Subject: Palm-sized quadcopter for next year's range

Hello,

We make toys and hobby goods, and we want a ready-to-fly quadcopter that sits in the palm of a hand. It is for beginners of 14 and up who fly indoors, with the 2.4 GHz handset we already sell. It needs no camera. We plan on 200,000 a year.

Rotors fitted, it must go into a tray of 100 x 100 x 30 mm. We want it to weigh 15 g, so that a knock does little harm. On a fresh charge, full lift should be at least 1.5 times the weight. A charge should give 0.06 hours of ordinary flying, a little over three and a half minutes, and the radio should reach 20 m.

The range runs at 3.7 V, and this should too. It charges through our USB lead (5 V, 0.5 A, barrel plug 2.5 x 0.7 mm) in 40 minutes at most. People push that plug in with about 8 N.

Beginners crash. It should fly on after meeting a wall nose first at 5 m/s, and after landings at ten times its weight. If a rotor is caught, its power must be cut within half a second. Owners will replace broken propellers by hand and must be able to tell which goes where. Our repair bench should be able to change a motor without a soldering iron.

The aircraft may cost us 6 US dollars to make, packing and handset apart. We have thermoforming, blow moulding and injection moulding, a press shop, die cutting, a circuit board line, printing, a toolroom and an assembly hall with some robots. Electrical parts, springs and fasteners come from the usual trade suppliers.

Please send us a design that we can tool.

Regards,
Product manager, flying toys

---

**What the weight and the crashes ask for**

The bought parts alone come to 9.7 g, of which the motors are 5.6 and the cell 3.4. With shells, guards, board, propellers and screws I expect about 18 g, so I size everything for 18 and not for the 15 asked.

That is 0.18 N, or 0.045 N for each rotor in hover. A landing at ten times the weight is 1.8 N, and it may come on one foot. In the wall crash the 3.4 g cell carries 0.5 x 0.0034 x 5² = 0.043 J. If nose and padding give 3 mm together, it pushes forward with 14 N. The charging plug adds 8 N at the tail.

**Rotors that a small motor can turn directly**

The propellers are 34 mm across on a 51 mm square, so they sweep 85 x 85 mm. Without guards, the tray would take 40 mm propellers on a 60 mm square, and hover would then need about 15% less ideal power. But at equal lift the torque grows with the diameter, from 0.30 to 0.35 mN m flat out. The motor is rated at 0.4, and I prefer the larger margin.

Brushless motors would last longer, but each needs a three-phase driver. A brushed motor needs one transistor, and the 6 dollars decide for that. A gear would add a wheel, a shaft and bearings at every corner. So each propeller is pressed straight on the 0.8 mm shaft of a 6 x 14 mm coreless motor.

Full speed is just within reach of a cool motor. A full cell gives 4.2 V, less 0.4 V in cell and wiring and 1.0 V in the winding (0.52 A x 2 ohm). At 14,900 rpm per volt, the 2.8 V left give over 41,000 rpm, and 40,000 is needed for an estimated 0.08 N per rotor. The lower of the two bronze bushes in the motor also takes this thrust. A winding some 20 degrees warmer uses up the spare speed, so it has to be measured warm.

**Two shells that are also the frame**

One alternative is a circuit board cut as a cross, with the motors at its ends. Two bars of 72 x 8 x 1 mm weigh only 2.1 g, but they still need a cover and a cage for the cell, and one broken arm scraps all the electronics. I choose two shells that meet in a level seam 15 mm above the floor. Their hollow arms carry the motor leads, and the pods at the arm ends are the feet.

The walls are 0.7 mm. The material is polypropylene: the same shells in ABS would be about 0.9 g heavier, and polypropylene stands the bending of snap latches better.

A one-foot landing bends a rear arm most, with 1.8 N x 24 mm = 43 N mm where it meets the body. Even if the lower half carried this alone, at a section modulus of roughly 10 mm³, the stress is 4 MPa, against a yield of about 30.

**Closing a pod that is full of motor**

The nearest screw is 19 to 22 mm from a rotor's axis, so the pods need a closure of their own. Between can and pod wall there is 1.4 mm at the seam, and a screw boss takes 2.5. So each pod has a latch outside: a loop on the lower shell snaps over a tab on the upper, with a 0.3 mm catch. The pod wall is notched behind the loop's legs, so that they can flex.

The can stands on a ledge in the lower pod, between ribs that measure 5.9 mm across for its 6.0. The upper collar's ribs measure 5.98, so the motors stay in the lower shell when the upper is lifted. The collar's lip, 0.2 mm above the can, takes any lift that the grip doesn't hold. Four windows in each pod cool the can, which sheds 0.54 W from its winding flat out.

**A ring round each rotor**

Bare propellers would reach about 13 mm ahead of the nose and meet a wall first, and at 40,000 rpm they can cut skin or hurt an eye. So each turns inside a guard ring that stands 2 mm outside the blade tips. Bars join the four rings into one frame of polypropylene, which weighs about 1.3 g and measures 91 x 91 mm. Its four sleeves are pressed on the collars of the pods. The spokes pass just under the blades, so the propellers keep the frame from coming off.

The frame meets a wall about 16 mm before the nose does. If it gives way over that length, the aircraft with its 0.5 x 0.018 x 5² = 0.23 J pushes on it with 14 N, or 7 N on each front ring. A spoke stands behind the point that strikes. But the ring meets the blades after the first 2 mm, and to stop the aircraft within those would take 0.23 J / 0.002 m, or over 100 N. The thin spokes can't bear that, so the blades are struck too. I don't count on this give for the cell.

**Keeping the cell in its place**

The cell lies on a flat bed under the middle of the board, low and nearly central between the rotors. Two bulkheads, 28 mm apart, stand at the ends of the 25 mm pack. Each spans two screw wells. A 2 mm foam buffer at each end is squeezed to 1.5 mm and spreads the 14 N. A softer pad above holds the cell down and leaves room for swelling.

**One board for power, charging and control**

The 120 mAh cell gives 3 A steadily, and four motors take 2.1 A flat out. The small slide switch is rated at 50 mA, so it works a power transistor instead of carrying the current.

Each motor has its own current shunt. At full throttle, more than 1 A for 0.3 s means a caught rotor, since flat out is 0.52 A and stalled is 1.8 A. At half throttle a caught rotor draws only about 0.9 A, which a fixed limit would miss. So the limit is 1 A times the throttle: 0.5 A at half, where a free rotor draws under 0.2 A. The controller then stops all four.

Charging at 0.25 A is about 2C, which the fast-charge cell allows (3C) and the USB port can supply. A fuse, a charge timer and a thermistor guard the cell. The aerial is a wire of about 30 mm, a quarter wave at 2.4 GHz, under the canopy.

The charging socket hangs under the board. A rib of the lower shell stands 0.1 mm behind it and stops it there, so that the solder needn't take the whole 8 N.

**Moulds that open straight**

At 200,000 a year, a 20 s cycle fills about 1,100 machine hours for each shell, so one cavity each will do. Thermoformed shells would be light, but they can't have solid bosses and thin inner ribs. To save on tools, neither mould has slides: the pod windows and the latch loops are open downward, and the tail opening is split at the seam. The guard frame's mould needs no slides either. The propellers are moulded in PA6 for stiff, tough blades. The foam parts are die cut.

**Two directions that must not be mixed**

One diagonal turns clockwise and the other anticlockwise, so that their torques cancel. One raised dot under arm and blade means anticlockwise, and two mean clockwise. The motors differ only in their leads: red and blue for clockwise, white and black for anticlockwise. The leads are 38 mm long, which by my estimate reaches a seated motor's own socket and no other.

**Building and opening it**

1. The cell, with its buffers, goes into the lower shell.
2. The finished board follows, and the cell is plugged in.
3. Each motor is pressed in and plugged in, and its leads are laid in the combs of the arm, before the next is taken.
4. The upper shell snaps on. Four 1.2 x 5 screws from below clamp the board between wells and bosses.
5. The spin is checked, and the guard frame and then the propellers are pressed on.

For a repair, the propellers, the guard frame and the screws come off and the upper shell unsnaps. The frame must come off first, because its sleeves squeeze the collars on to the cans. A motor then lifts out with its plug. To change the cell, the board must come out too.

**Check against the brief**

- Size: met, 91 x 91 x 27 mm with the guards, for a tray of 100 x 100 x 30.
- Mass: missed, about 18 g against 15. The bought parts leave 5.3 g for all the rest, which takes about 8.5: will you accept a heavier aircraft?
- Lift on a fresh charge: 0.32 / 0.18 N = 1.8 times the weight on paper. The guards' spokes cover about 5% of the rotors' stream and the arms about 9%, and if the lift falls by as much, only 1.5 times remain. So it isn't shown: thrust is to be tested on the whole aircraft, and if it falls short, the arms must be narrower or the mass lower. Lift also falls as the cell empties.
- Flying time: 0.06 h allows a mean of 2.0 A, and hover needs about 1.5 with the guards; to be tested. Constant full throttle would fall just short.
- 3.7 V supply and barrel plug: met, with a 3.7 V cell and a socket for 2.5 x 0.7 mm.
- Charging: 120 mAh at 0.25 A is 29 minutes, plus the taper at the end; to be tested against 40.
- Radio reach of 20 m and work with the handset, whose protocol we need from you: to be tested.
- Wall crash: not shown. The rings as drawn let the blades be struck, and the front bulkhead has yet to be worked out for the cell's 14 N; then to be tested.
- Hard landing and plug force: to be tested.
- Caught rotor: met on paper, since its 1.8 A at full throttle and 0.9 A at half pass the limits of 1 and 0.5 A. The cut is set for 0.3 s of the 0.5 allowed; to be tested with the firmware.
- Propellers: marked and pressed on; the pull-off force is to be tested.
- Motor change without soldering: met.
- Cost: not costed; parts, moulding and assembly must be priced against the 6 dollars before tooling. Brushed motors, moulds without slides and die-cut foam serve it.

Weak spots: the guard rings are light. Midway between two spokes, a little over 2 N press one on to the blades. The wall crash drives the front ones on to them too, and whether the blades survive that and the frame springs back has to be tested, as has its grip on the collars. Before that, the rings must be made stiffer and set further out, for which the tray leaves 4.5 mm a side. The rings are open above and below, where the blades can still cut skin or hurt an eye. This stays open: closer spokes below and a removable grille above, where the tray leaves 3 mm, must be worked out against lift and mass. A motor suits only one diagonal, and only lead colour and the spin check catch a mistake. The mould faces that shut off the pod windows and the eyes have only about 1 degree of slope in places, so they will wear and need hardened, replaceable inserts.

design.py (build123d, millimetres) builds the pieces and their assembly, and ends with product, the parts list, where each made piece names the folder of its shop programs. Its other words: bodies: what moves as one, the first standing still; joins: how the copies of a body hold; joints: a tree, each at 0 in the pose drawn; stops: copies that meet at the end of a range; cables: drawn only; order: each copy with the way it comes from, and how far; show: about six seconds of the product at work; yearly: how many are made in a year; spec: the ratings, loads, sizes and flows of such a product; drives: what moves each axis; balances: it walks, flies, swims or balances. Part 1 of 2:

FILE: design.py
"""Mini quad: a palm-sized toy quadcopter. Two moulded shells are frame and body; the nose points to -y."""
import functools
import math
from bisect import bisect

from build123d import *


# ---- Layout
ROTOR_OFFSET = 25.5
FRONT_ARM_ANGLE, REAR_ARM_ANGLE = -27, 63
SEAM = 15
WALL = 0.7
DRAFT = 2
RIB_DRAFT, ROOT_FILLET = 0.6, 0.2
# x side, y side, blade angle, hand (1 turns anticlockwise seen from above)
ROTORS = {"front right": (-1, -1, -46, 1), "front left": (1, -1, 43, -1), "rear left": (1, 1, -71, 1), "rear right": (-1, 1, 37, -1)}

# ---- Body
CROWN, KEEL_CROWN = 0.018, 0.006  # spine and keel fall away by this times x squared; at the nose both have the spine's
SPINE = [(-29.9, 14), (-26.2, 19.3), (-16, 24.5), (-3, 26.1), (22, 22.4)]  # y and z on the centre line
KEEL = [(-29.7, 16), (-25.8, 8.8), (-17, 3.5), (0, 2.5), (22, 3.7)]  # behind the chin
RIM = [(-31, 4.3), (-29, 5.2), (-25, 8), (-20, 11.5), (-15, 13.3), (-8, 13.8), (0, 14), (11, 14.2), (21, 13)]  # y, half width at the seam
# Each flank runs from the rim to the crease of spine or keel: y, x of the crease, and how far in and up it bulges, in parts of the way
CANOPY = [(-31, 3.7, 0.45, 0.5), (-21, 3.8, 0.34, 0.52), (-8, 4, 0.18, 0.6), (6, 4, 0.14, 0.64), (21, 3.8, 0.08, 0.66)]
BELLY = [(-31, 4, 0.2, 0.7), (-21, 5.4, 0.06, 0.85), (-8, 6.4, 0.06, 0.87), (6, 6.6, 0.06, 0.87), (21, 6.6, 0.07, 0.87)]
CANOPY_FULLNESS, BELLY_FULLNESS, NOSE_Y = 1, 1.8, -24
BODY_END, BODY_END_HALF = 19.8, 9.8
FACET_ANGLE = 18  # the flat cheeks behind the rear arms
STEP_Z, STEP_SLOPE = 20, 47
BELLY_END_LEAN = 14
TAIL_END, TAIL_HALF, TAIL_ROOT = 25.5, 8.8, 14.5
TAIL_EAVE, TAIL_RIDGE, TAIL_ROOF_SLOPE, TAIL_HIP_SLOPE = 19.4, 22.3, 30, 54
TAIL_FLOOR, TAIL_FLOOR_SLOPE = 6.8, 12
TAIL_BAND_Z, TAIL_BAND_STEP = 11, 0.6
TAIL_EDGE, STEP_EDGE = 0.7, 0.5
PORT_R, PORT_Z, PORT_RIM = 2.4, 12, 0.7
SLOT_HALF, SLOT_TOP = 2, 16.4
CHIN_RIB_WIDTH, CHIN_RIB_DROP, CHIN_RIB_END = 1.2, 0.6, -16
EYE_X, EYE_Y = 5.3, -20.4
EYE = [(1.1, 1.6), (1.2, 0), (0.7, -1.2), (-0.3, -2), (-1, -1.1), (-1.2, 0), (-1.1, 1.1)]  # a shield about the lamp: from the outer corner of its brow, round the tip, to the inner
DIMPLE_Y, DIMPLE_D, DIMPLE_DEPTH = -16.2, 1, 0.1
MARK_D, MARK_HEIGHT, MARK_PITCH, ARM_MARK_AT, BLADE_MARK_AT = 0.8, 0.2, 1.4, -9, 6

# ---- Arms: distance from the rotor, right and left edge, top, underside
FRONT_ARM = [(-23, -7, 3.4, 20.3, 8.6), (-15, -5.4, 3, 19.2, 9.9), (-10, -4.1, 2.8, 18.4, 10.9), (-6, -3.2, 2.8, 17.9, 11.5), (-2, -2.8, 2.8, 17.8, 12)]
REAR_ARM = [(-37, -3.6, 6.2, 20.2, 8.4), (-24, -3.4, 5.7, 20.5, 8.8), (-16, -3, 4.7, 19.4, 9.8), (-9, -2.8, 3.5, 18.3, 11), (-2, -2.8, 2.8, 17.7, 12.1)]
ARM_FULLNESS = 0.12
FRONT_BLEND, REAR_BLEND, POD_BLEND = 5, 1.5, 0.5

# ---- Motor: coreless 6 x 14 with a 0.8 shaft
MOTOR_D, MOTOR_LENGTH, MOTOR_Z = 6, 14, 6.8
SHAFT_D, SHAFT_OUT = 0.8, 4.5
CAP_LIP, CAP_KEY_WIDTH, CAP_KEY_HEIGHT, CAP_KEY_ANGLE = 0.7, 1, 0.6, -45
CAN_WALL, CAP_FLOOR, CAP_HEIGHT = 0.5, 0.6, 1.6
MAGNET_D, MAGNET_LENGTH, MAGNET_Z = 3.2, 9, 4.2
CARRIER_D, CARRIER_Z, BUSH_D, BUSH_LENGTH = 1.9, 3.4, 1.5, 1.2
AIR_GAP, SHAFT_PLAY = 0.15, 0.04

# ---- Pods
POD_R, COLLAR_R, COLLAR_FOOT, COLLAR_TOP, COLLAR_HOLE_R = 5.1, 4, 18.8, 21.8, 2.1
SHOULDER_R = 4.4
CAGE_R, CAGE_TOP, CAGE_KNEE = 4.35, 11, 5.6
ANKLE_R, ANKLE_Z, FOOT_R = 2.35, 1.8, 1.9
WINDOW_ANGLE, WINDOW_APEX, WINDOW_DEPTH = 65, 0.6, 2.25
SEAT_R, SEAT_FLOOR, MOTOR_GRIP, MOTOR_END_PLAY = 2.55, 4.3, 0.1, 0.2
COLLAR_PLAY, COLLAR_GRIP, CRUSH_RIB_R = 0.3, 0.02, 0.3
LIP_Z = MOTOR_Z + MOTOR_LENGTH + MOTOR_END_PLAY
GROOVE_WIDTH, GROOVE_MOUTH, GROOVE_R, GROOVE_RIB = 1.2, 3, 3.65, 2.6
LATCH_IN, LATCH_OUT, LATCH_ARC, LATCH_WINDOW_ARC, LATCH_WIDTH, LATCH_SHOULDER = 5.4, 6.2, 78, 52, 7.1, 1
LATCH_BAR, LATCH_TOP = 16.2, 17.2
LATCH_FOOT = 12.7
LATCH_ROOT, LATCH_ROOT_R = 13.8, 0.4
LATCH_CATCH, LATCH_LEAD_IN, LATCH_RAMP, TAB_ARC, TAB_PLAY = 0.3, 0.35, 0.7, 46, 0.2
TAB_R = LATCH_IN + LATCH_CATCH

# ---- Screws, board and cell
SCREWS = [(8.2, -17.6), (7, 14.2)]
SCREW_D, SCREW_LENGTH, SCREW_SEAT, SCREW_HEAD_D, SCREW_HEAD_HEIGHT = 1.2, 5, 13.2, 2.3, 1
BOSS_D, PILOT_D, PILOT_TOPS, CLEARANCE_D, WELL_D = 2.5, 0.95, (19.3, 21.5), 1.4, 3
BOARD_Z, BOARD_THICKNESS = 14, 0.6
BOARD_TOP = BOARD_Z + BOARD_THICKNESS
BOARD_HALF, BOARD_NOSE_HALF, BOARD_FRONT, BOARD_SHOULDER = 10.5, 7.5, -22.8, 13.5
TONGUE_HALF, TONGUE_ROOT, BOARD_END, BOARD_CORNER = 6.5, 19, 24.6, 1
KEY_Y, KEY_X, KEY_WIDTH, KEY_TOP = -6.3, 9.6, 1, 15.8
CELL_WIDTH, CELL_LENGTH, CELL_THICKNESS, HEAD_LENGTH = 16, 22, 6, 3  # a 601622 pouch, and the protection strip ahead of it
CELL_REAR, CELL_Z, CELL_PLAY = 10.8, 5, 0.3
CELL_FRONT = CELL_REAR - CELL_LENGTH - HEAD_LENGTH
BED_WIDTH, BED_LENGTH, BED_Y, BED_CORNER = 14, 20, -1, 2
GATE_D, GATE_STUB = 1.6, 0.48
TONGUE_PLAY, BOARD_PLAY = 0.15, 0.25
FRONT_COMBS, REAR_COMBS, COMB_NOTCH, COMB_MOUTH, COMB_FLOOR = (-8,), (-8, -16), 0.9, 1.8, 13.7
RIB, RIB_LEAD_IN, CRADLE_Y, CRADLE_TOP, BULKHEAD_TOP, TAIL_RIB_Y = 0.7, 0.5, 6, 7.8, 9.8, 21.7
PAD_WIDTH, PAD_LENGTH, PAD_THICKNESS, PAD_CORNER = 8, 10, 4, 1
BUFFER_WIDTH, BUFFER_HEIGHT, BUFFER_THICKNESS, BUFFER_SQUEEZE = 10, 4.5, 2, 0.5
SWITCH_Y, SWITCH_TRAVEL, SWITCH_LENGTH, SWITCH_WIDTH, SWITCH_HEIGHT, SWITCH_PEGS = 22.8, 1.5, 6.7, 2.6, 1.4, 3  # MSK-12C02
KNOB_WIDTH, KNOB_HEIGHT, KNOB_OUT = 1.3, 1.1, 2.5
SLIDER_PLAY = 0.03
JACK_FACE, JACK_LENGTH, JACK_WIDTH, JACK_NOSE, JACK_BORE, JACK_PIN = 23.6, 6.2, 4.6, 0.6, 2.7, 0.7  # for a 2.5 x 0.7 barrel plug
JACK_LEG_X, JACK_LEG_Y, JACK_LEG_HOLE, PEG_HOLE = 1.5, 18.2, 1, 0.9
JACK_TAB_X, JACK_TAB_Y, JACK_TAB, JACK_PLAY = 2.9, 22.9, 1.2, 0.1
SOCKET_ENDS, SOCKET_LENGTH, SOCKET_HEIGHT, SOCKET_WALL, POLE_PITCH, PLUG_GRIP = 1.8, 4.5, 1.4, 0.4, 1.2, 0.04  # Pico-EZmate
MOTOR_POLES, CELL_POLES = 2, 5
FRONT_SOCKET, REAR_SOCKET, CELL_SOCKET = (7.9, -10.1), (7.6, 5), (0, -19.7)
MOTOR_LEAD_D, CELL_LEAD_D, AERIAL_D, LEAD_Z = 0.5, 0.7, 0.5, 1
MOTOR_LEAD_LENGTH = 38  # from end cap to plug: a seated motor reaches its own socket and no other
LAMP_D, LAMP_HEIGHT, LAMP_BASE, LAMP_PITCH, LAMP_LEG_D, LAMP_LEG_HOLE = 2, 6.5, (2.4, 3.6, 2.5), 2.54, 0.5, 0.8  # 2 mm tower LED
HEAD_LAMP_LIFT, TAIL_LAMP_DROP, TAIL_LAMP, LAMP_PLAY = 0.2, 3.2, (5.1, 19), 0.25
AERIAL_AT, AERIAL_Z, AERIAL_END = (-3.2, 13), 20, -14  # a quarter wave

# ---- Propellers
HUB_Z, HUB_HEIGHT, HUB_R, HUB_FLAT_R, STEM_R, BLADE_Z = 21.8, 5.2, 1.6, 0.7, 1.45, 3
VENT_D = 0.5
BORE_D, BORE_GRIP, BORE_LEAD_IN = 0.88, 0.08, 0.3
# radius, width in plan, pitch angle, thickness
BLADE = [(0.9, 2, 25, 0.8), (4, 3.3, 22, 0.75), (7, 4.4, 18, 0.7), (10, 4.9, 15, 0.7), (13, 4.5, 13, 0.65), (15, 3.5, 12, 0.6), (16.3, 2.2, 11, 0.5), (16.8, 1.3, 11, 0.4), (17, 0.5, 11, 0.3)]
BLADE_EDGE = 0.25

# ---- Guard frame: a ring round each rotor, pressed on the pods' collars
GUARD_R, GUARD_WALL, GUARD_HEIGHT = 19, 1, 1.6
GUARD_HUB_WALL, GUARD_GRIP, SPOKE_WIDTH, SPOKE_DEPTH = 0.8, 0.06, 0.8, 1.2

UP, DOWN = 1, -1
ON_BASE = (Align.CENTER, Align.CENTER, Align.MIN)


def tan(degrees):
    return math.tan(math.radians(degrees))


def spaced(a, b, count):
    return [a + (b - a) * k / (count - 1) for k in range(count)]


def row_at(rows, s):
    """The sizes at station s, on smooth curves through the rows."""
    k = min(max(bisect([r[0] for r in rows], s) - 1, 0), len(rows) - 2)
    before, a, b, after = rows[max(k - 1, 0)], rows[k], rows[k + 1], rows[min(k + 2, len(rows) - 1)]
    step = b[0] - a[0]
    t = (s - a[0]) / step
    sizes = []
    for o, p, q, r in list(zip(before, a, b, after))[1:]:
        leave, arrive = (q - o) / (b[0] - before[0]), (r - p) / (after[0] - a[0])
        sizes.append(p + (q - p) * t * t * (3 - 2 * t) + step * t * (1 - t) * ((1 - t) * leave - t * arrive))
    return sizes


def sunk(surface, s, t, depth):
    """The point of section s that lies depth under the surface, measured square to it."""
    normal = (surface(s + 0.01, t) - surface(s - 0.01, t)).cross(surface(s, t + 0.001) - surface(s, t - 0.001)).normalized()
    in_section = Vector(0, normal.Y, normal.Z)
    return surface(s, t) + in_section * (depth / in_section.dot(in_section))


def curve(points):
    return Edge.make_spline(points, parameters=spaced(0, 1, len(points)))


def lines(*points):
    return [Edge.make_line(a, b) for a, b in zip(points, points[1:])]


def half_space(side, size=100):
    """All that lies above or below the seam."""
    return Solid.make_box(size, size, size / 2, Plane((-size / 2, -size / 2, SEAM if side == UP else SEAM - size / 2)))


def faceted(solid, facets, wall):
    """The solid cut back to flat faces, each a point and an outward direction, and to their mirror images."""
    for point, way in facets:
        for x in (1, -1) if way[0] else (1,):
            normal = Vector(x * way[0], way[1], way[2]).normalized()
            solid = solid.split(Plane(Vector(x * point[0], point[1], point[2]) - normal * wall, z_dir=normal), Keep.BOTTOM)
    return solid


def pod_places():
    """Each pod's place on the floor, with x pointing outward along its arm."""
    places = []
    for x, y, _, _ in ROTORS.values():
        angle = FRONT_ARM_ANGLE if y < 0 else REAR_ARM_ANGLE
        places.append(Location((x * ROTOR_OFFSET, y * ROTOR_OFFSET, 0), angle if x > 0 else 180 - angle))
    return places


def both_sides(*points):
    return [(side * x, y) for x, y in points for side in (1, -1)]


# ---------------------------------------------------------------- The skin; with a wall, the room inside it
@functools.cache
def centre_line(side):
    return Edge.make_spline([(0, y, z) for y, z in (SPINE if side == UP else KEEL)])


def back_point(side, x, t, wall=0):
    """On the crowned spine or keel, or a wall's depth inside it."""
    crown = CROWN if side == UP else KEEL_CROWN + (CROWN - KEEL_CROWN) * (1 - t * t) ** 8
    return centre_line(side) @ t + Vector(x, 0, 0) + (centre_line(side) % t).cross(Vector(1, 0, 0)) * side * (wall + crown * x * x)


@functools.cache
def crease(side):
    """Rows of y and z along the edge of spine or keel; ahead of NOSE_Y the flank keeps its slope, and the nose cuts it off."""
    points = [back_point(side, row_at(CANOPY if side == UP else BELLY, (centre_line(side) @ t).Y)[0], t) for t in spaced(0, 1, 31)]
    rows = [(p.Y, p.Z) for p in points if p.Y > NOSE_Y]
    (y0, z0), (y1, z1) = rows[:2]
    return [(RIM[0][0], z0 + (z1 - z0) / (y1 - y0) * (RIM[0][0] - y0)), *rows]


def flanks(side, wall):
    """The body between its two shoulders, or between the two sides of the belly."""
    rows, fullness = (CANOPY, CANOPY_FULLNESS) if side == UP else (BELLY, BELLY_FULLNESS)

    def surface(y, t):
        crease_x, bulge_in, bulge_up = row_at(rows, y)
        rim_x, crease_z = row_at(RIM, y)[0], row_at(crease(side), y)[0]
        pull = 2 * fullness * t * (1 - t)
        inward, upward = ((bulge * pull + t * t) / ((1 - t) ** 2 + pull + t * t) for bulge in (bulge_in, bulge_up))
        return Vector(y, rim_x + (crease_x - rim_x) * inward, SEAM + (crease_z - SEAM) * upward)

    sections = []
    for y in spaced(rows[0][0], rows[-1][0], 19):
        points = [sunk(surface, y, t, side * wall) for t in spaced(-0.05, 1.15, 25)]
        left, right = ([Vector(x * p.Y, y, p.Z) for p in points] for x in (1, -1))
        sections.append(Wire([curve(left), *lines(left[-1], right[-1]), curve(right[::-1]), *lines(right[0], left[0])]))
    return Solid.make_loft(sections)


def back(side, wall, half_width=15):
    """All under the crowned spine, or over the keel."""
    sections = []
    for x in (-half_width, 0, half_width):
        points = [back_point(side, x, t, wall) for t in spaced(0, 1, 25)]
        far = SEAM - 4 * side
        sections.append(Wire([curve(points), *lines(points[-1], (x, TAIL_END, far), (x, points[0].Y, far), points[0])]))
    return Solid.make_loft(sections)


def body(side, wall):
    cheek = ((BODY_END_HALF, BODY_END, SEAM), (1, tan(FACET_ANGLE), side * tan(DRAFT)))
    end = ((0, BODY_END, SEAM), (0, 1, tan(DRAFT) if side == UP else -tan(BELLY_END_LEAN)))
    step = [((0, BODY_END - 0.2, STEP_Z), (0, tan(STEP_SLOPE), 1))] if side == UP else []
    solid = faceted(((flanks(side, wall) & half_space(side)).solid() & back(side, wall)).solid(), [cheek, end, *step], wall)
    if wall or side == DOWN:
        return solid
    return solid.fillet(STEP_EDGE, [e for e in solid.edges() if e.bounding_box().min.Y > TAIL_ROOT and e.center().Z > STEP_Z + 0.3])


def tail(side, wall):
    block = Solid.make_box(30, 20, 20, Plane((-15, TAIL_ROOT + wall, SEAM if side == UP else SEAM - 20)))
    lean = side * tan(DRAFT)
    box = faceted(block, [((TAIL_HALF, 0, SEAM), (1, 0, lean)), ((0, TAIL_END, SEAM), (0, 1, lean))], wall)
    if side == UP:
        drop = (TAIL_EAVE - SEAM) * lean
        roof = faceted(box, [((0, 0, TAIL_RIDGE), (0, 0, 1)), ((TAIL_HALF - drop, 0, TAIL_EAVE), (tan(TAIL_ROOF_SLOPE), 0, 1)),
                             ((0, TAIL_END - drop, TAIL_EAVE), (0, tan(TAIL_HIP_SLOPE), 1))], wall)
        return roof if wall else roof.fillet(TAIL_EDGE, [e for e in roof.edges() if e.center().Z > SEAM + 0.1 and e.center().Y > TAIL_ROOT + 0.1])
    band = faceted(box, [((0, 0, TAIL_BAND_Z), (0, 0, -1))], wall)
    hold = faceted(box, [((0, TAIL_END - TAIL_BAND_STEP, SEAM), (0, 1, lean)), ((0, TAIL_END, TAIL_FLOOR), (0, tan(TAIL_FLOOR_SLOPE), -1))], wall)
    if wall:
        return band + hold
    band, hold = (solid.fillet(TAIL_EDGE, [e for e in solid.edges().sort_by(Axis.Y)[-4:] if abs(e.center().X) > 1]) for solid in (band, hold))
    port_rim = Solid.make_cylinder(PORT_R + PORT_RIM, 5, Plane((0, TAIL_END - 4, PORT_Z), z_dir=(0, 1, 0))) & box
    return band + hold + port_rim


def arms(rows, y, angle, side, wall):
    """The left and the right arm, each half an oval in section."""
    def surface(s, t):
        right, left, top, underside = row_at(rows, s)
        across, up = math.cos(math.pi * t), math.sin(math.pi * t)
        across *= 1 + ARM_FULLNESS * up * up - tan(DRAFT) * up
        return Vector(s, (left + right) / 2 + (left - right) / 2 * across, SEAM + ((top if side == UP else underside) - SEAM) * up)

    sections = []
    for s in spaced(rows[0][0], rows[-1][0], 9):
        points = [sunk(surface, s, t, side * wall) for t in spaced(-0.1, 1.1, 17)]
        sections.append(Wire([curve(points), *lines(points[-1], points[0])]))
    arm = (Solid.make_loft(sections).moved(Location((ROTOR_OFFSET, y * ROTOR_OFFSET, 0), angle)) & half_space(side)).solid()
    return [arm, arm.mirror(Plane.YZ)]


def pod(side, wall):
    bore, seat = (MOTOR_D + COLLAR_PLAY) / 2, (MOTOR_D - MOTOR_GRIP) / 2
    with BuildPart() as part:
        with BuildSketch(Plane.XZ) as section:
            with BuildLine():
                if side == UP and not wall:  # collar on a barrel
                    TangentArc((POD_R, SEAM), (SHOULDER_R, COLLAR_FOOT - 0.3), tangent=(-tan(DRAFT), 1))
                    Polyline((SHOULDER_R, COLLAR_FOOT - 0.3), (COLLAR_R + 0.05, COLLAR_FOOT), (COLLAR_R - 0.05, COLLAR_TOP), (0, COLLAR_TOP), (0, SEAM), (POD_R, SEAM))
                elif side == UP:  # a funnel leads the can into its seat, under the lip
                    Polyline((0, SEAM), (POD_R - wall, SEAM), (POD_R - wall - 0.3, SEAM + 2.1), (bore, COLLAR_FOOT - 0.4), (bore, LIP_Z), (0, LIP_Z), close=True)
                elif not wall:  # barrel, cage and foot
                    TangentArc((POD_R, SEAM), (CAGE_R + 0.1, CAGE_TOP), tangent=(-tan(DRAFT), -1))
                    Polyline((CAGE_R + 0.1, CAGE_TOP), (CAGE_R, CAGE_TOP), (CAGE_R - 0.1, CAGE_KNEE))
                    RadiusArc((CAGE_R - 0.1, CAGE_KNEE), (ANKLE_R, ANKLE_Z), -12)
                    Polyline((ANKLE_R, ANKLE_Z), (FOOT_R, 0), (0, 0), (0, SEAM), (POD_R, SEAM))
                else:  # funnel, the ribs that grip the can, the ledge on which it stands, and the hollow foot
                    Polyline((0, SEAM), (POD_R - wall, SEAM), (POD_R - wall - 0.3, SEAM - 2), (bore + 0.1, CAGE_TOP + 0.7), (seat + 0.01, CAGE_TOP - 1), (seat, MOTOR_Z),
                             (SEAT_R, MOTOR_Z), (SEAT_R - 0.05, SEAT_FLOOR), (FOOT_R - wall, SEAT_FLOOR - 0.7), (FOOT_R - wall - 0.1, wall), (0, wall), close=True)
            make_face()
            if not wall:
                rim = section.vertices().group_by(Axis.Y)[-1 if side == UP else 0].sort_by(Axis.X)[-1]
                fillet(rim, 0.25 if side == UP else 0.5)
        revolve(axis=Axis.Z)
    return part.solid()


def blended(base, additions, radius):
    """The union, with a fillet where the additions meet the base."""
    whole = base.fuse(*additions).solid()
    return whole.fillet(radius, [e for e in new_edges(base, *additions, combined=whole) if abs((e @ 0.5).Z - SEAM) > 0.05])


@functools.cache
def skin(side, wall=0):
    front, rear = arms(FRONT_ARM, -1, FRONT_ARM_ANGLE, side, wall), arms(REAR_ARM, 1, REAR_ARM_ANGLE, side, wall)
    pods = [pod(side, wall).moved(place) for place in pod_places()]
    whole = blended(blended(body(side, wall), front, FRONT_BLEND + wall), rear, REAR_BLEND + wall)
    return (whole.fuse(*pods) if wall else blended(whole, pods, POD_BLEND)).fuse(tail(side, wall)).solid()


# ---------------------------------------------------------------- What is moulded on to the shells, and into them
def post(d, z_tip, z_root, at=(0, 0)):
    """A round post or core pin, d across at its tip, that widens toward its root."""
    height = abs(z_root - z_tip)
    return Solid.make_cone(d / 2, d / 2 + height * tan(RIB_DRAFT), height, Plane((*at, z_tip), z_dir=(0, 0, z_root - z_tip)))


def turned(*outline):
    with BuildPart() as part:
        with BuildSketch(Plane.XZ):
            Polygon(*outline, align=None)
        revolve(axis=Axis.Z)
    return part.part


def ring_segment(outline, arc):
    """An outline (radius, height) turned through arc about the pod's axis, centred on +x."""
    return Solid.revolve(Face(Wire.make_polygon([(r, 0, z) for r, z in outline])), arc, Axis.Z).rotate(Axis.Z, -arc / 2)


def at_pods(*solids):
    return [solid.moved(place) for place in pod_places() for solid in solids]


def rib(outline, plane):
    """A rib of the lower shell with this outline (along, height), thinnest at the top."""
    half = RIB / 2
    root = half + KEY_TOP * tan(RIB_DRAFT)
    wedge = Solid.extrude(Face(Wire.make_polygon([(-20, KEY_TOP, -half), (-20, KEY_TOP, half), (-20, 0, root), (-20, 0, -root)])), (40, 0, 0))
    plate = Solid.extrude(Face(Wire.make_polygon([(u, z, -1) for u, z in outline])), (0, 0, 2))
    return plane.location * (plate & wedge).solid()


def latch_tabs():
    top = LATCH_BAR - TAB_PLAY
    return at_pods(ring_segment([(POD_R - 0.5, SEAM), (TAB_R - 0.05, SEAM), (TAB_R, SEAM + 0.2), (TAB_R, top), (POD_R - 0.5, top)], TAB_ARC))


def latch_window(inner):
    return ring_segment([(inner, LATCH_FOOT - 1), (LATCH_OUT + 1, LATCH_FOOT - 1), (LATCH_OUT + 0.8, LATCH_BAR), (inner + 0.05, LATCH_BAR)], LATCH_WINDOW_ARC)


def latch_loops():
    """A bar on two legs, with a lead-in for the tab on its upper inner edge, and round shoulders."""
    loop = ring_segment([(POD_R - 0.7, LATCH_FOOT - 0.2), (POD_R - 0.2, LATCH_FOOT), (LATCH_IN + 0.2, LATCH_FOOT + 0.4), (LATCH_OUT - 0.03, LATCH_ROOT + 0.1), (LATCH_OUT, SEAM),
                         (LATCH_OUT - 0.05, LATCH_TOP), (LATCH_IN + LATCH_LEAD_IN, LATCH_TOP), (LATCH_IN, LATCH_TOP - LATCH_RAMP), (LATCH_IN, SEAM), (POD_R - 0.6, SEAM)], LATCH_ARC)
    with BuildPart() as front_view:
        with BuildSketch(Plane.YZ):
            with Locations((0, LATCH_TOP + 0.1)):
                RectangleRounded(LATCH_WIDTH, LATCH_TOP, LATCH_SHOULDER, align=(Align.CENTER, Align.MAX))
        extrude(amount=LATCH_OUT + 1)
    return at_pods((loop & front_view.solid()).cut(latch_window(COLLAR_R)).solid())


def latch_reliefs():
    """The pod's wall is notched behind each leg, which so bends over its whole length, from a rounded root."""
    leg_arc = (LATCH_ARC - LATCH_WINDOW_ARC) / 2
    with BuildPart() as relief:
        with BuildSketch(Plane.XZ) as section:
            Polygon((MOTOR_D / 2, LATCH_ROOT), (LATCH_IN - 0.02, LATCH_ROOT), (LATCH_IN, SEAM), (MOTOR_D / 2, SEAM), align=None)
            fillet(section.vertices().group_by(Axis.Y)[0].sort_by(Axis.X)[-1], LATCH_ROOT_R)
        revolve(axis=Axis.Z, revolution_arc=leg_arc)
    return at_pods(*(relief.solid().rotate(Axis.Z, start) for start in (LATCH_WINDOW_ARC / 2, -LATCH_ARC / 2)))


def inward_wedge(*widths):
    """From a pod's axis toward its arm, with these widths: height, width."""
    return Solid.make_loft([Wire.make_polygon([(x, side * width / 2, z) for x, side in ((0, -1), (0, 1), (-2 * POD_R, 1), (-2 * POD_R, -1))]) for z, width in widths], ruled=True)


def pod_windows():
    """Four windows between the ribs of each cage, open downward so that they need no slides. The inner rib is the widest, for the leads' groove."""
    sections = []
    for z in (CAGE_TOP, -1):
        inward = (CAGE_TOP - z) * tan(DRAFT)
        near, far = WINDOW_DEPTH - inward, POD_R + inward
        corners = [(u, side * (u - WINDOW_APEX + inward) * tan(WINDOW_ANGLE / 2), z) for u, side in ((near, -1), (far, -1), (far, 1), (near, 1))]
        sections.append(Wire.make_polygon(corners))
    window = Solid.make_loft(sections, ruled=True)
    inner_rib = inward_wedge((-2, GROOVE_RIB - 0.3), (CAGE_TOP + 1, GROOVE_RIB + 0.1))
    return at_pods(*(window.rotate(Axis.Z, 45 + 90 * k).cut(inner_rib).solid() for k in range(4)))


def lead_grooves():
    """The leads rise between two cheeks in the inner rib of each cage, and the can shuts them in. The flared mouth finds them, and so clocks the motor."""
    outline = [(1, SEAT_FLOOR + 0.3), (SEAT_R + 0.1, SEAT_FLOOR + 0.3), (GROOVE_R - 0.05, MOTOR_Z - 0.9), (GROOVE_R, CAGE_TOP + 1), (POD_R - 0.6, SEAM - 1.6), (POD_R - 0.5, SEAM - 0.5), (1, SEAM - 0.5)]
    cheeks = inward_wedge((SEAT_FLOOR, GROOVE_WIDTH - 0.1), (CAGE_TOP + 0.3, GROOVE_WIDTH + 0.05), (SEAM - 1.8, GROOVE_MOUTH), (SEAM, GROOVE_MOUTH + 0.1))
    return at_pods((ring_segment(outline, 90).rotate(Axis.Z, 180) & cheeks).solid())


def mark(point):
    """A dot that stands down from this point of an underside."""
    return Solid.make_cone(MARK_D / 2 + 0.1, MARK_D / 2 - 0.1, 2 * MARK_HEIGHT, Plane(Vector(point) + Vector(0, 0, MARK_HEIGHT), z_dir=(0, 0, -1)))


def mark_steps(hand):
    """One dot for anticlockwise, two for clockwise: a propeller goes on the arm that has as many."""
    return [0] if hand > 0 else [0, MARK_PITCH]


def arm_marks():
    marks = []
    for place, (x, y, _, hand) in zip(pod_places(), ROTORS.values()):
        for s in (ARM_MARK_AT - step for step in mark_steps(hand)):
            right, left, _, underside = row_at(FRONT_ARM if y < 0 else REAR_ARM, s)
            marks.append(mark((s, x * (right + left) / 2, underside)).moved(place))
    return marks


def chin_rib():
    """The keel's line, dropped a little, so that the rib runs out below the seam."""
    return (back(DOWN, 0, 2).moved(Location((0, 0.2, -CHIN_RIB_DROP))) & Solid.make_loft([
        Wire.make_polygon([(x * half, y, z) for x, y in ((-1, -32), (1, -32), (1, CHIN_RIB_END), (-1, CHIN_RIB_END))])
        for half, z in ((CHIN_RIB_WIDTH / 2 + 0.15, SEAM - 0.3), (CHIN_RIB_WIDTH / 2 - 0.15, 0))], ruled=True)).solid()


def eyes():
    """Open windows, in which the head lamps stand."""
    def outline(z, spread):
        points = [Vector(EYE_X + spread * x, EYE_Y + spread * y, z) for x, y in EYE]
        return Wire([Edge.make_spline(points), *lines(points[-1], points[0])])

    eye = Solid.make_loft([outline(COLLAR_FOOT - 0.5, 1), outline(COLLAR_TOP + 2, 1.1)], ruled=True)
    return [eye, eye.mirror(Plane.YZ)]


def belly_box(wall):
    """The belly is set in under the cell: inside it is the cell's flat bed, and outside, a wall smaller, a recess that hides the gate."""
    with BuildPart() as box:
        with BuildSketch(Plane.XY.offset(CELL_Z - wall)):
            with Locations((0, BED_Y)):
                RectangleRounded(BED_WIDTH - 2 * wall, BED_LENGTH - 2 * wall, BED_CORNER - wall)
        extrude(amount=wall - CELL_Z, taper=-DRAFT)
        fillet(box.edges().group_by(Axis.Z)[-1], WALL + ROOT_FILLET - wall if wall else ROOT_FILLET)
    return box.solid()


def gate_stub():
    """What the drill's point leaves of the sprue."""
    r, root = GATE_D / 2, CELL_Z - WALL
    return turned((0, root + 0.1), (r, root + 0.1), (r, root - GATE_STUB), (0, root))


def screw_bosses():
    """They bear on the board, which the screws clamp against the wells of the lower shell."""
    return [post(BOSS_D, BOARD_TOP, 25, at) for at in both_sides(*SCREWS)]


def pilot_holes():
    """With a lead-in, and cored up to the wall, so that the canopy shows no sink."""
    r, mouth = PILOT_D / 2, SCREW_D / 2 + 0.1
    return [turned((0, BOARD_TOP), (mouth, BOARD_TOP), (r, BOARD_TOP + 0.3), (r - 0.05, top), (0, top)).solid().moved(Location(at))
            for screw, top in zip(SCREWS, PILOT_TOPS) for at in both_sides(screw)]


def crush_ribs():
    """Four in each collar: they centre the can and keep it from buzzing, but so lightly that it stays in the lower shell when the upper is lifted."""
    crush_rib = turned((0, COLLAR_FOOT - 0.3), (CRUSH_RIB_R - 0.15, COLLAR_FOOT - 0.3), (CRUSH_RIB_R, COLLAR_FOOT + 0.3), (CRUSH_RIB_R, COLLAR_TOP), (0, COLLAR_TOP)).solid()
    return at_pods(*(crush_rib.moved(place) for place in PolarLocations((MOTOR_D - COLLAR_GRIP) / 2 + CRUSH_RIB_R, 4, 45).local_locations))


def dimple_floor():
    return row_at([(p.Y, p.Z) for p in centre_line(UP).positions(spaced(0, 1, 31))], DIMPLE_Y)[0] - DIMPLE_DEPTH


def upper_recesses():
    """What the cavity cuts: the eyes, the dimple on the spine, and the holes for the hubs, in which the cans show."""
    hole = turned((0, LIP_Z - 0.3), (COLLAR_HOLE_R, LIP_Z - 0.3), (COLLAR_HOLE_R + 0.03, COLLAR_TOP - 0.15), (COLLAR_HOLE_R + 0.5, COLLAR_TOP + 0.5), (0, COLLAR_TOP + 0.5))
    return [*eyes(), post(DIMPLE_D, dimple_floor(), dimple_floor() + 1, (0, DIMPLE_Y)), *at_pods(hole.solid())]


def tail_opening(side):
    """The slider's slot above the seam, the charging port below it."""
    with BuildPart() as part:
        with BuildSketch(Plane.XZ.offset(-TAIL_END - 0.6)):
            with BuildLine():
                if side == UP:
                    Polyline((SLOT_HALF + 0.05, SEAM), (SLOT_HALF, SLOT_TOP), (-SLOT_HALF, SLOT_TOP), (-SLOT_HALF - 0.05, SEAM), close=True)
                else:
                    Polyline((PORT_R, PORT_Z), (PORT_R + 0.1, SEAM), (-PORT_R - 0.1, SEAM), (-PORT_R, PORT_Z))
                    ThreePointArc((-PORT_R, PORT_Z), (0, PORT_Z - PORT_R), (PORT_R, PORT_Z))
            make_face()
        extrude(amount=3)
    return part.solid()


def screw_wells():
    """The board lies on their tops, and the screws' heads bear under them."""
    return [post(WELL_D + 2 * RIB, BOARD_Z, 0, at) - post(CLEARANCE_D, SCREW_SEAT - 0.3, BOARD_Z, at) for at in both_sides(*SCREWS)]


def lead_combs():
    """Notched ribs across the arms: each takes the two leads through a V, pinches them below the seam, and keys the arm's two halves."""
    combs = []
    for rows, y, angle, stations in ((FRONT_ARM, -1, FRONT_ARM_ANGLE, FRONT_COMBS), (REAR_ARM, 1, REAR_ARM_ANGLE, REAR_COMBS)):
        for s in stations:
            outline = []
            for way, edge in zip((-1, 1), row_at(rows, s)):
                inner = abs(edge) - WALL
                half = [(COMB_NOTCH / 2, COMB_FLOOR), (COMB_NOTCH / 2 + 0.02, SEAM - 0.1), (COMB_MOUTH / 2, KEY_TOP), (inner - RIB_LEAD_IN, KEY_TOP), (inner - TONGUE_PLAY, SEAM),
                        (inner + 0.4, SEAM), (inner + 0.4, 0)]
                outline += [(way * u, z) for u, z in half[::way]]
            comb = rib(outline, Plane.YZ.offset(s)).moved(Location((ROTOR_OFFSET, y * ROTOR_OFFSET, 0), angle))
            combs += [comb, comb.mirror(Plane.YZ)]
    return combs


def ribs():
    """The cell's cradle, and two ribs that carry and key the board and rise as tongues into the upper shell.
    The rear one is also the saddle on which the charging socket lies."""
    bay, lean = CELL_WIDTH / 2 + CELL_PLAY, 0.15
    wall_x, tail_x, lead = row_at(RIM, KEY_Y)[0] - WALL, TAIL_HALF - WALL, RIB_LEAD_IN
    jack_x, board_x = JACK_WIDTH / 2 + JACK_PLAY, TONGUE_HALF + BOARD_PLAY
    key = [(bay, CELL_Z), (bay + lean, BOARD_Z - lead), (bay + lead, BOARD_Z), (KEY_X, BOARD_Z), (KEY_X + 0.05, KEY_TOP - lead), (KEY_X + lead, KEY_TOP),
           (wall_x - lead - 0.3, KEY_TOP), (wall_x - TONGUE_PLAY, SEAM), (wall_x + 1, SEAM), (wall_x + 1, 0)]
    cradle = [(bay, CELL_Z), (bay + lean, CRADLE_TOP - lead), (bay + lead, CRADLE_TOP), (wall_x + 1, CRADLE_TOP), (wall_x + 1, 0)]
    saddle = [(jack_x, 2 * PORT_Z - BOARD_Z), (jack_x + 0.05, PORT_Z - lead), (jack_x + lead, PORT_Z), (board_x - 1.3, PORT_Z), (board_x - 1.2, BOARD_Z),
              (board_x, BOARD_Z), (board_x + 0.05, KEY_TOP - lead), (board_x + 0.3, KEY_TOP), (tail_x - lead, KEY_TOP), (tail_x - TONGUE_PLAY, SEAM), (tail_x + 0.4, SEAM), (tail_x + 0.4, 0)]
    return [rib(half + [(-x, z) for x, z in half[::-1]], Plane.XZ.offset(-y)) for y, half in ((KEY_Y, key), (CRADLE_Y, cradle), (TAIL_RIB_Y, saddle))]


def bulkheads():
    """One at each end of the cell, from screw well to screw well: they take a crash through the buffers, which slide in over a lead-in."""
    walls = []
    for way, end, (half, _) in zip((-1, 1), (CELL_FRONT, CELL_REAR), SCREWS):
        face, lean = end + way * (BUFFER_THICKNESS - BUFFER_SQUEEZE), BULKHEAD_TOP * tan(RIB_DRAFT)
        section = [(-lean / 2, 0), (lean / 2, BULKHEAD_TOP - RIB_LEAD_IN), (RIB / 2, BULKHEAD_TOP), (RIB + lean / 2, BULKHEAD_TOP), (RIB + 1.5 * lean, 0)]
        walls.append(Solid.extrude(Face(Wire.make_polygon([(-half, face + way * u, z) for u, z in section])), (2 * half, 0, 0)))
    return walls


def thrust_rib():
    """Stands behind the charging socket, against the push of the plug, and braces the rear bulkhead."""
    face, foot, top = JACK_FACE - JACK_LENGTH - JACK_PLAY, CELL_REAR + BUFFER_THICKNESS, PORT_Z + 1
    return rib([(foot, 0), (foot, CRADLE_TOP), (face - 1, top), (face - RIB_LEAD_IN, top), (face, top - RIB_LEAD_IN), (face + 0.1, 0)], Plane.YZ)


def lower_recesses():
    lamp_holes = [post(LAMP_D + 2 * LAMP_PLAY, TAIL_FLOOR + 0.2, 0, at) for at in both_sides(TAIL_LAMP)]
    return [post(WELL_D, SCREW_SEAT, -1, at) for at in both_sides(*SCREWS)] + pod_windows() + lamp_holes + [belly_box(WALL)]


def room(side):
    """What the core forms: all inside the wall, less what is moulded into it. The cross ribs, bulkheads and bosses have rounded roots."""
    solid = skin(side, WALL)
    for fitting in screw_bosses() if side == UP else ribs() + bulkheads():
        rest = solid.cut(fitting).solid()
        solid = rest.fillet(ROOT_FILLET, [e for e in new_edges(solid, fitting, combined=rest) if abs((e @ 0.5).Z - SEAM) > 0.05])
    if side == UP:
        return solid.cut(*crush_ribs())
    return solid.cut(belly_box(0), thrust_rib()).cut(*screw_wells(), *lead_combs()).fuse(*lead_grooves(), *latch_reliefs())


# ---------------------------------------------------------------- Made pieces
def make_upper_shell():
    with BuildPart() as shell:
        add(skin(UP))
        add(latch_tabs())
        add(room(UP), mode=Mode.SUBTRACT)
        add([boss.cut(half_space(UP)).solid() for boss in screw_bosses()])  # the bosses reach below the seam
        add(pilot_holes(), mode=Mode.SUBTRACT)
        add(tail_opening(UP), mode=Mode.SUBTRACT)
        add(upper_recesses(), mode=Mode.SUBTRACT)
    return shell.part


def make_lower_shell():
    with BuildPart() as shell:
        add(skin(DOWN))
        add(chin_rib())
        add(latch_loops())
        add(arm_marks())
        add(room(DOWN), mode=Mode.SUBTRACT)
        add([solid for fitting in ribs() + lead_combs() for solid in fitting.cut(half_space(DOWN)).solids()])  # tongues above the seam
        add(tail_opening(DOWN), mode=Mode.SUBTRACT)
        add(lower_recesses(), mode=Mode.SUBTRACT)
        add(gate_stub())
    return shell.part


def blade_stations():
    root, tip = BLADE[0][0], BLADE[-1][0]
    return [root + (tip - root) * math.sin(a) for a in spaced(0, math.pi / 2 - 0.12, 14)[:-1]] + [tip]


def blade(hand):
    """Along +x; the leading edge is the higher one. The back is arched and the face nearly flat."""
    sections = []
    for r in blade_stations():
        width, pitch, thickness = row_at(BLADE, r)
        swell = max(thickness - BLADE_EDGE, 0.04)
        back_side, face_side = ([Vector(r, hand * u * width / 2, BLADE_Z + u * width / 2 * tan(pitch) + way * (BLADE_EDGE / 2 + share * swell * (1 - u * u) * (1 + 0.3 * u)))
                                 for u in spaced(-1, 1, 7)] for way, share in ((1, 0.9), (-1, 0.1)))
        sections.append(Wire([curve(back_side), *lines(back_side[-1], face_side[-1]), curve(face_side[::-1]), *lines(face_side[0], back_side[0])]))
    return Solid.make_loft(sections)


def blade_marks(hand):
    return [mark((r, 0, BLADE_Z - BLADE_EDGE / 2 - 0.05)) for r in (BLADE_MARK_AT + step for step in mark_steps(hand))]


def hub_bore():
    """The shaft's end stops on the step to the vent, and so sets the hub clear of the collar. Three flats grip the shaft, and yield into the room between them."""
    with BuildPart() as bore:
        with BuildSketch():
            Circle(BORE_D / 2)
            RegularPolygon((SHAFT_D - BORE_GRIP) / 2, 3, major_radius=False, mode=Mode.INTERSECT)
        extrude(amount=MOTOR_Z + MOTOR_LENGTH + SHAFT_OUT - HUB_Z)
        Cone(SHAFT_D / 2 + BORE_LEAD_IN, SHAFT_D / 2 - BORE_GRIP, BORE_LEAD_IN + BORE_GRIP, align=ON_BASE)
        Cylinder(VENT_D / 2, HUB_HEIGHT, align=ON_BASE)
    return bore.part


def propeller(hand):
    pin = hub_bore()
    dome_z = HUB_HEIGHT - HUB_R + 0.15
    with BuildPart() as part:
        with BuildSketch(Plane.XZ):
            with BuildLine():
                Polyline((HUB_FLAT_R, HUB_HEIGHT), (0, HUB_HEIGHT), (0, 0), (STEM_R, 0), (STEM_R + 0.05, BLADE_Z - 1.3), (HUB_R, BLADE_Z - 0.8), (HUB_R, dome_z))
                TangentArc((HUB_R, dome_z), (HUB_FLAT_R, HUB_HEIGHT), tangent=(0, 1))
            make_face()
        revolve(axis=Axis.Z)
        with PolarLocations(0, 2):
            add(blade(hand))
            add(blade_marks(hand))
        add(pin, mode=Mode.SUBTRACT)
    return part.part


def make_anticlockwise_propeller():
    return propeller(1)


def make_clockwise_propeller():
    return propeller(-1)


def guard_sleeve(offset):
    """Six-sided and as steep as a pod's collar; its flats stand this far outside the collar."""
    sections = []
    for r, z in ((COLLAR_R + 0.05, COLLAR_FOOT), (COLLAR_R - 0.05, COLLAR_TOP)):
        corner = (r + offset) / math.cos(math.pi / 6)
        sections.append(Wire.make_polygon([(corner * math.cos(a), corner * math.sin(a), z) for a in spaced(0, 5 * math.pi / 3, 6)]))
    return Solid.make_loft(sections, ruled=True)


def rotor_guard():
    """A ring on four spokes, which pass under the blades, and the sleeve that grips the collar on six flats."""
    middle, outer, half = HUB_Z + BLADE_Z, GUARD_R + GUARD_WALL, SPOKE_WIDTH / 2
    foot, top = middle - GUARD_HEIGHT / 2, middle + GUARD_HEIGHT / 2
    ring = turned((GUARD_R, foot), (outer, foot), (outer - 0.03, top), (GUARD_R + 0.03, top)).solid()
    root, bend, rise = COLLAR_R + 0.4, GUARD_R - 1, COLLAR_TOP + 1
    side_view = [(root, COLLAR_FOOT), (root + 1.4, COLLAR_FOOT), (root + 3, COLLAR_TOP - 1.1), (bend, rise - SPOKE_DEPTH), (outer - 0.2, rise - 0.2),
                 (outer - 0.2, middle + 0.2), (bend + 0.6, middle + 0.2), (bend, rise), (root, COLLAR_TOP - 0.2)]
    plate = Solid.extrude(Face(Wire.make_polygon([(r, -1, z) for r, z in side_view])), (0, 2, 0))
    low = COLLAR_FOOT - 1
    wide = half + (top - low) * tan(RIB_DRAFT)
    wedge = Solid.extrude(Face(Wire.make_polygon([(0, -wide, low), (0, wide, low), (0, half, top), (0, -half, top)])), (outer + 1, 0, 0))
    spoke = (plate & wedge).solid()
    star = guard_sleeve(GUARD_HUB_WALL).fuse(*(spoke.rotate(Axis.Z, 90 * k) for k in range(4))).solid()
    return star.fuse(ring).solid().cut(guard_sleeve(-GUARD_GRIP / 2)).solid()


def make_guard_frame():
    """Bars between the four rings let them steady one another."""
    guard = rotor_guard()
    with BuildPart() as frame:
        add([guard.moved(Location((x * ROTOR_OFFSET, y * ROTOR_OFFSET, 0))) for x, y, _, _ in ROTORS.values()])
        with Locations((0, 0, HUB_Z + BLADE_Z)), PolarLocations(ROTOR_OFFSET, 4):
            Box(SPOKE_WIDTH, 2 * (ROTOR_OFFSET - GUARD_R) - GUARD_WALL, GUARD_HEIGHT - 0.4)
    return frame.part


def board_outline():
    """Corners of the board's left half, from the nose to the tail."""
    return [(BOARD_NOSE_HALF, BOARD_FRONT), (BOARD_HALF, BOARD_FRONT + BOARD_HALF - BOARD_NOSE_HALF), (BOARD_HALF, BOARD_SHOULDER),
            (BOARD_HALF - 1.5, TONGUE_ROOT - 1), (TONGUE_HALF, TONGUE_ROOT), (TONGUE_HALF, BOARD_END)]


def make_control_board():
    with BuildPart() as board:
        with BuildSketch() as outline:
            Polygon(*board_outline(), *[(-x, y) for x, y in board_outline()[::-1]], align=None)
            fillet(outline.vertices(), BOARD_CORNER)
            with Locations(*both_sides((BOARD_HALF, KEY_Y))):
                SlotCenterToCenter(2 * (BOARD_HALF - KEY_X), KEY_WIDTH, mode=Mode.SUBTRACT)
            with Locations(*both_sides(*SCREWS)):
                Circle(CLEARANCE_D / 2, mode=Mode.SUBTRACT)
            with Locations(*both_sides((JACK_LEG_X, JACK_LEG_Y))):
                Circle(JACK_LEG_HOLE / 2, mode=Mode.SUBTRACT)
            with Locations(*both_sides((SWITCH_PEGS / 2, SWITCH_Y))):
                Circle(PEG_HOLE / 2, mode=Mode.SUBTRACT)
            with Locations(*both_sides((EYE_X, EYE_Y), TAIL_LAMP)), GridLocations(0, LAMP_PITCH, 1, 2):
                Circle(LAMP_LEG_HOLE / 2, mode=Mode.SUBTRACT)
        extrude(amount=BOARD_THICKNESS)
    return board.part


def make_cell_pad():
    with BuildPart() as pad:
        with BuildSketch():
            RectangleRounded(PAD_WIDTH, PAD_LENGTH, PAD_CORNER)
        extrude(amount=PAD_THICKNESS)
    return pad.part


def make_cell_buffer():
    with BuildPart() as buffer:
        with BuildSketch():
            RectangleRounded(BUFFER_WIDTH, BUFFER_HEIGHT, PAD_CORNER)
        extrude(amount=BUFFER_THICKNESS)
    return buffer.part


# ---------------------------------------------------------------- Bought pieces
def cap_keys():
    """Two keys of the end cap lie in notches of the can's rim."""
    with BuildPart() as keys:
        with BuildSketch(Plane.XY.offset(CAP_LIP)):
            Circle(MOTOR_D / 2)
            Circle(MOTOR_D / 2 - CAN_WALL, mode=Mode.SUBTRACT)
            Rectangle(2 * MOTOR_D, CAP_KEY_WIDTH, rotation=CAP_KEY_ANGLE, mode=Mode.INTERSECT)
        extrude(amount=CAP_KEY_HEIGHT)
    return keys.solids()


def make_motor_can():
    """The can is the magnetic return; the tube in its middle carries the magnet and both bushes."""
    r, top, inside = MOTOR_D / 2, MOTOR_LENGTH, MOTOR_LENGTH - CAN_WALL
    with BuildPart() as can:
        add(turned((r - CAN_WALL, CAP_LIP), (r, CAP_LIP), (r, top - 0.2), (r - 0.2, top), (BUSH_D / 2, top), (BUSH_D / 2, CARRIER_Z), (CARRIER_D / 2, CARRIER_Z),
                   (CARRIER_D / 2, inside), (r - CAN_WALL, inside)))
        add(cap_keys(), mode=Mode.SUBTRACT)
    return can.part


def make_motor_magnet():
    return turned((CARRIER_D / 2, 0), (MAGNET_D / 2, 0), (MAGNET_D / 2, MAGNET_LENGTH), (CARRIER_D / 2, MAGNET_LENGTH))


def make_motor_bush():
    bore = (SHAFT_D + SHAFT_PLAY) / 2
    return turned((bore, 0), (BUSH_D / 2, 0), (BUSH_D / 2, BUSH_LENGTH), (bore, BUSH_LENGTH))


def make_motor_end_cap():
    """Holds the two brushes; the shaft's end runs on its floor."""
    r = MOTOR_D / 2
    with BuildPart() as cap:
        add(turned((0, 0), (r - 0.15, 0), (r, 0.15), (r, CAP_LIP), (r - CAN_WALL, CAP_LIP), (r - CAN_WALL, CAP_HEIGHT), (r - 1, CAP_HEIGHT), (r - 1, CAP_FLOOR), (0, CAP_FLOOR)))
        add(cap_keys())
    return cap.part


def make_motor_rotor():
    """Shaft, commutator, thrust washer and the self-supporting copper cup."""
    r, tip, foot, washer = SHAFT_D / 2, MOTOR_LENGTH + SHAFT_OUT, CAP_FLOOR + SHAFT_PLAY, CARRIER_Z - SHAFT_PLAY
    cup_in, cup_out, cup_top, disc = MAGNET_D / 2 + AIR_GAP, MOTOR_D / 2 - CAN_WALL - AIR_GAP, MAGNET_Z + MAGNET_LENGTH, CAP_HEIGHT + 0.5
    return turned((0, foot), (BUSH_D / 2, foot), (BUSH_D / 2, disc), (cup_out, disc), (cup_out, cup_top), (cup_in, cup_top), (cup_in, disc + 0.7),
                  (BUSH_D / 2, disc + 0.7), (BUSH_D / 2, washer), (r, washer), (r, tip - 0.1), (r - 0.1, tip), (0, tip))


def make_cell():
    with BuildPart() as cell:
        Box(CELL_WIDTH, CELL_LENGTH, CELL_THICKNESS, align=(Align.CENTER, Align.MAX, Align.MIN))
        fillet(cell.edges().filter_by(Axis.Y), 1.2)
    return cell.part


def make_cell_head():
    """The tabs, the protection strip and the thermistor, wrapped in polyimide tape."""
    with BuildPart() as head:
        Box(CELL_WIDTH, HEAD_LENGTH, CELL_THICKNESS, align=(Align.CENTER, Align.MIN, Align.MIN))
        fillet(head.edges().filter_by(Axis.Y), 1.2)
    return head.part

def make_switch_case():
    with BuildPart() as case:
        Box(SWITCH_LENGTH, SWITCH_WIDTH, SWITCH_HEIGHT, align=ON_BASE)
        with Locations((0, SWITCH_WIDTH / 4, (SWITCH_HEIGHT - KNOB_HEIGHT) / 2 - SLIDER_PLAY)):
            Box(KNOB_WIDTH + SWITCH_TRAVEL, SWITCH_WIDTH / 2, KNOB_HEIGHT + 2 * SLIDER_PLAY, align=ON_BASE, mode=Mode.SUBTRACT)
        with GridLocations(SWITCH_PEGS, 0, 2, 1):
            Cylinder(PEG_HOLE / 2 - 0.05, 0.5, align=(Align.CENTER, Align.CENTER, Align.MAX))
    return case.part


def make_switch_slider():
    with BuildPart() as slider:
        Box(KNOB_WIDTH, SWITCH_WIDTH / 2 + KNOB_OUT - SLIDER_PLAY, KNOB_HEIGHT, align=(Align.CENTER, Align.MIN, Align.CENTER))
        fillet(slider.edges().group_by(Axis.Y)[-1], 0.2)
    return slider.part


def make_charging_socket():
    """Hangs under the board, whose underside is z = 0; the plug's axis is y, and the face is at y = 0. Two legs hold it at the back, and two solder tabs at the mouth."""
    axis = BOARD_Z - PORT_Z
    with BuildPart() as jack:
        Box(JACK_WIDTH, JACK_LENGTH, 2 * axis, align=(Align.CENTER, Align.MAX, Align.MAX))
        mouth = Plane((0, JACK_NOSE, -axis), z_dir=(0, -1, 0))
        with Locations(mouth):
            Cylinder(axis - 0.1, JACK_NOSE, align=ON_BASE)
            Cylinder(JACK_BORE / 2, JACK_LENGTH - 0.2, align=ON_BASE, mode=Mode.SUBTRACT)
        with Locations(mouth.offset(1)):
            Cylinder(JACK_PIN / 2, JACK_LENGTH - 1, align=ON_BASE)
        with Locations(*both_sides((JACK_LEG_X, JACK_LEG_Y - JACK_FACE))):
            Cylinder(JACK_LEG_HOLE / 2 - 0.15, BOARD_THICKNESS + 0.5, align=ON_BASE)
        with Locations(*both_sides((JACK_TAB_X, JACK_TAB_Y - JACK_FACE))):
            Box(JACK_TAB + 0.2, JACK_TAB, 0.2, align=(Align.CENTER, Align.CENTER, Align.MAX))
    return jack.part


def plug_outline(poles, grip=0):
    """A T with one ear, so that it fits one way only; the leads leave toward -y."""
    x, y = (SOCKET_ENDS + poles * POLE_PITCH) / 2 - SOCKET_WALL + grip / 2, SOCKET_LENGTH / 2
    return [(x - 0.4, -y), (x - 0.4, -y + 1), (x, -y + 1), (x, y - 1.2), (x - 0.7, y - 1.2), (x - 0.7, y - SOCKET_WALL), (-x, y - SOCKET_WALL), (-x, -y + 1), (-x + 0.4, -y + 1), (-x + 0.4, -y)]


def socket_of(poles):
    with BuildPart() as socket:
        Box(SOCKET_ENDS + poles * POLE_PITCH, SOCKET_LENGTH, SOCKET_HEIGHT, align=ON_BASE)
        with BuildSketch(Plane.XY.offset(SOCKET_WALL)):
            Polygon(*plug_outline(poles), align=None)
        extrude(amount=SOCKET_HEIGHT, mode=Mode.SUBTRACT)
    return socket.part


def plug_of(poles):
    with BuildPart() as plug:
        with BuildSketch(Plane.XY.offset(SOCKET_WALL)):
            Polygon(*plug_outline(poles, PLUG_GRIP), align=None)
        extrude(amount=SOCKET_HEIGHT - SOCKET_WALL + 0.15)
    return plug.part


def make_lead_socket():
    return socket_of(MOTOR_POLES)


def make_lead_plug():
    return plug_of(MOTOR_POLES)


def make_cell_socket():
    return socket_of(CELL_POLES)


def make_cell_plug():
    return plug_of(CELL_POLES)


def lamp(lift):
    """Stands on its two legs, so far off the board, whose face is z = 0."""
    with BuildPart() as part:
        with Locations((0, 0, lift)):
            Cylinder(LAMP_D / 2, LAMP_HEIGHT, align=ON_BASE)
            fillet(part.edges().sort_by(Axis.Z)[-1], 0.4 * LAMP_D)
            Box(*LAMP_BASE, align=ON_BASE)
            with GridLocations(0, LAMP_PITCH, 1, 2):
                Cylinder(LAMP_LEG_D / 2, lift + BOARD_THICKNESS + 0.5, align=(Align.CENTER, Align.CENTER, Align.MAX))
    return part.part


def make_head_lamp():
    return lamp(HEAD_LAMP_LIFT)


def make_tail_lamp():
    return lamp(TAIL_LAMP_DROP)


def make_charge_lamp():
    return lamp(TAIL_LAMP_DROP)


def make_screw():
    r, head = SCREW_D / 2, SCREW_HEAD_D / 2
    with BuildPart() as screw:
        add(turned((0, -SCREW_LENGTH), (0.1, -SCREW_LENGTH), (r, 0.8 * SCREW_D - SCREW_LENGTH), (r, 0), (head, 0), (head, 0.6), (head - 0.4, SCREW_HEAD_HEIGHT), (0, SCREW_HEAD_HEIGHT)))
        with BuildSketch(Plane.XY.offset(SCREW_HEAD_HEIGHT)):
            Rectangle(1.3, 0.3)
            Rectangle(0.3, 1.3)
        extrude(amount=-0.7, mode=Mode.SUBTRACT)
    return screw.part


def socket_places():
    """Front right, front left, rear left and rear right motor: x, y and the turn that points the leads their way."""
    return [(-FRONT_SOCKET[0], FRONT_SOCKET[1], 0), (*FRONT_SOCKET, 0), (*REAR_SOCKET, 90), (-REAR_SOCKET[0], REAR_SOCKET[1], -90)]
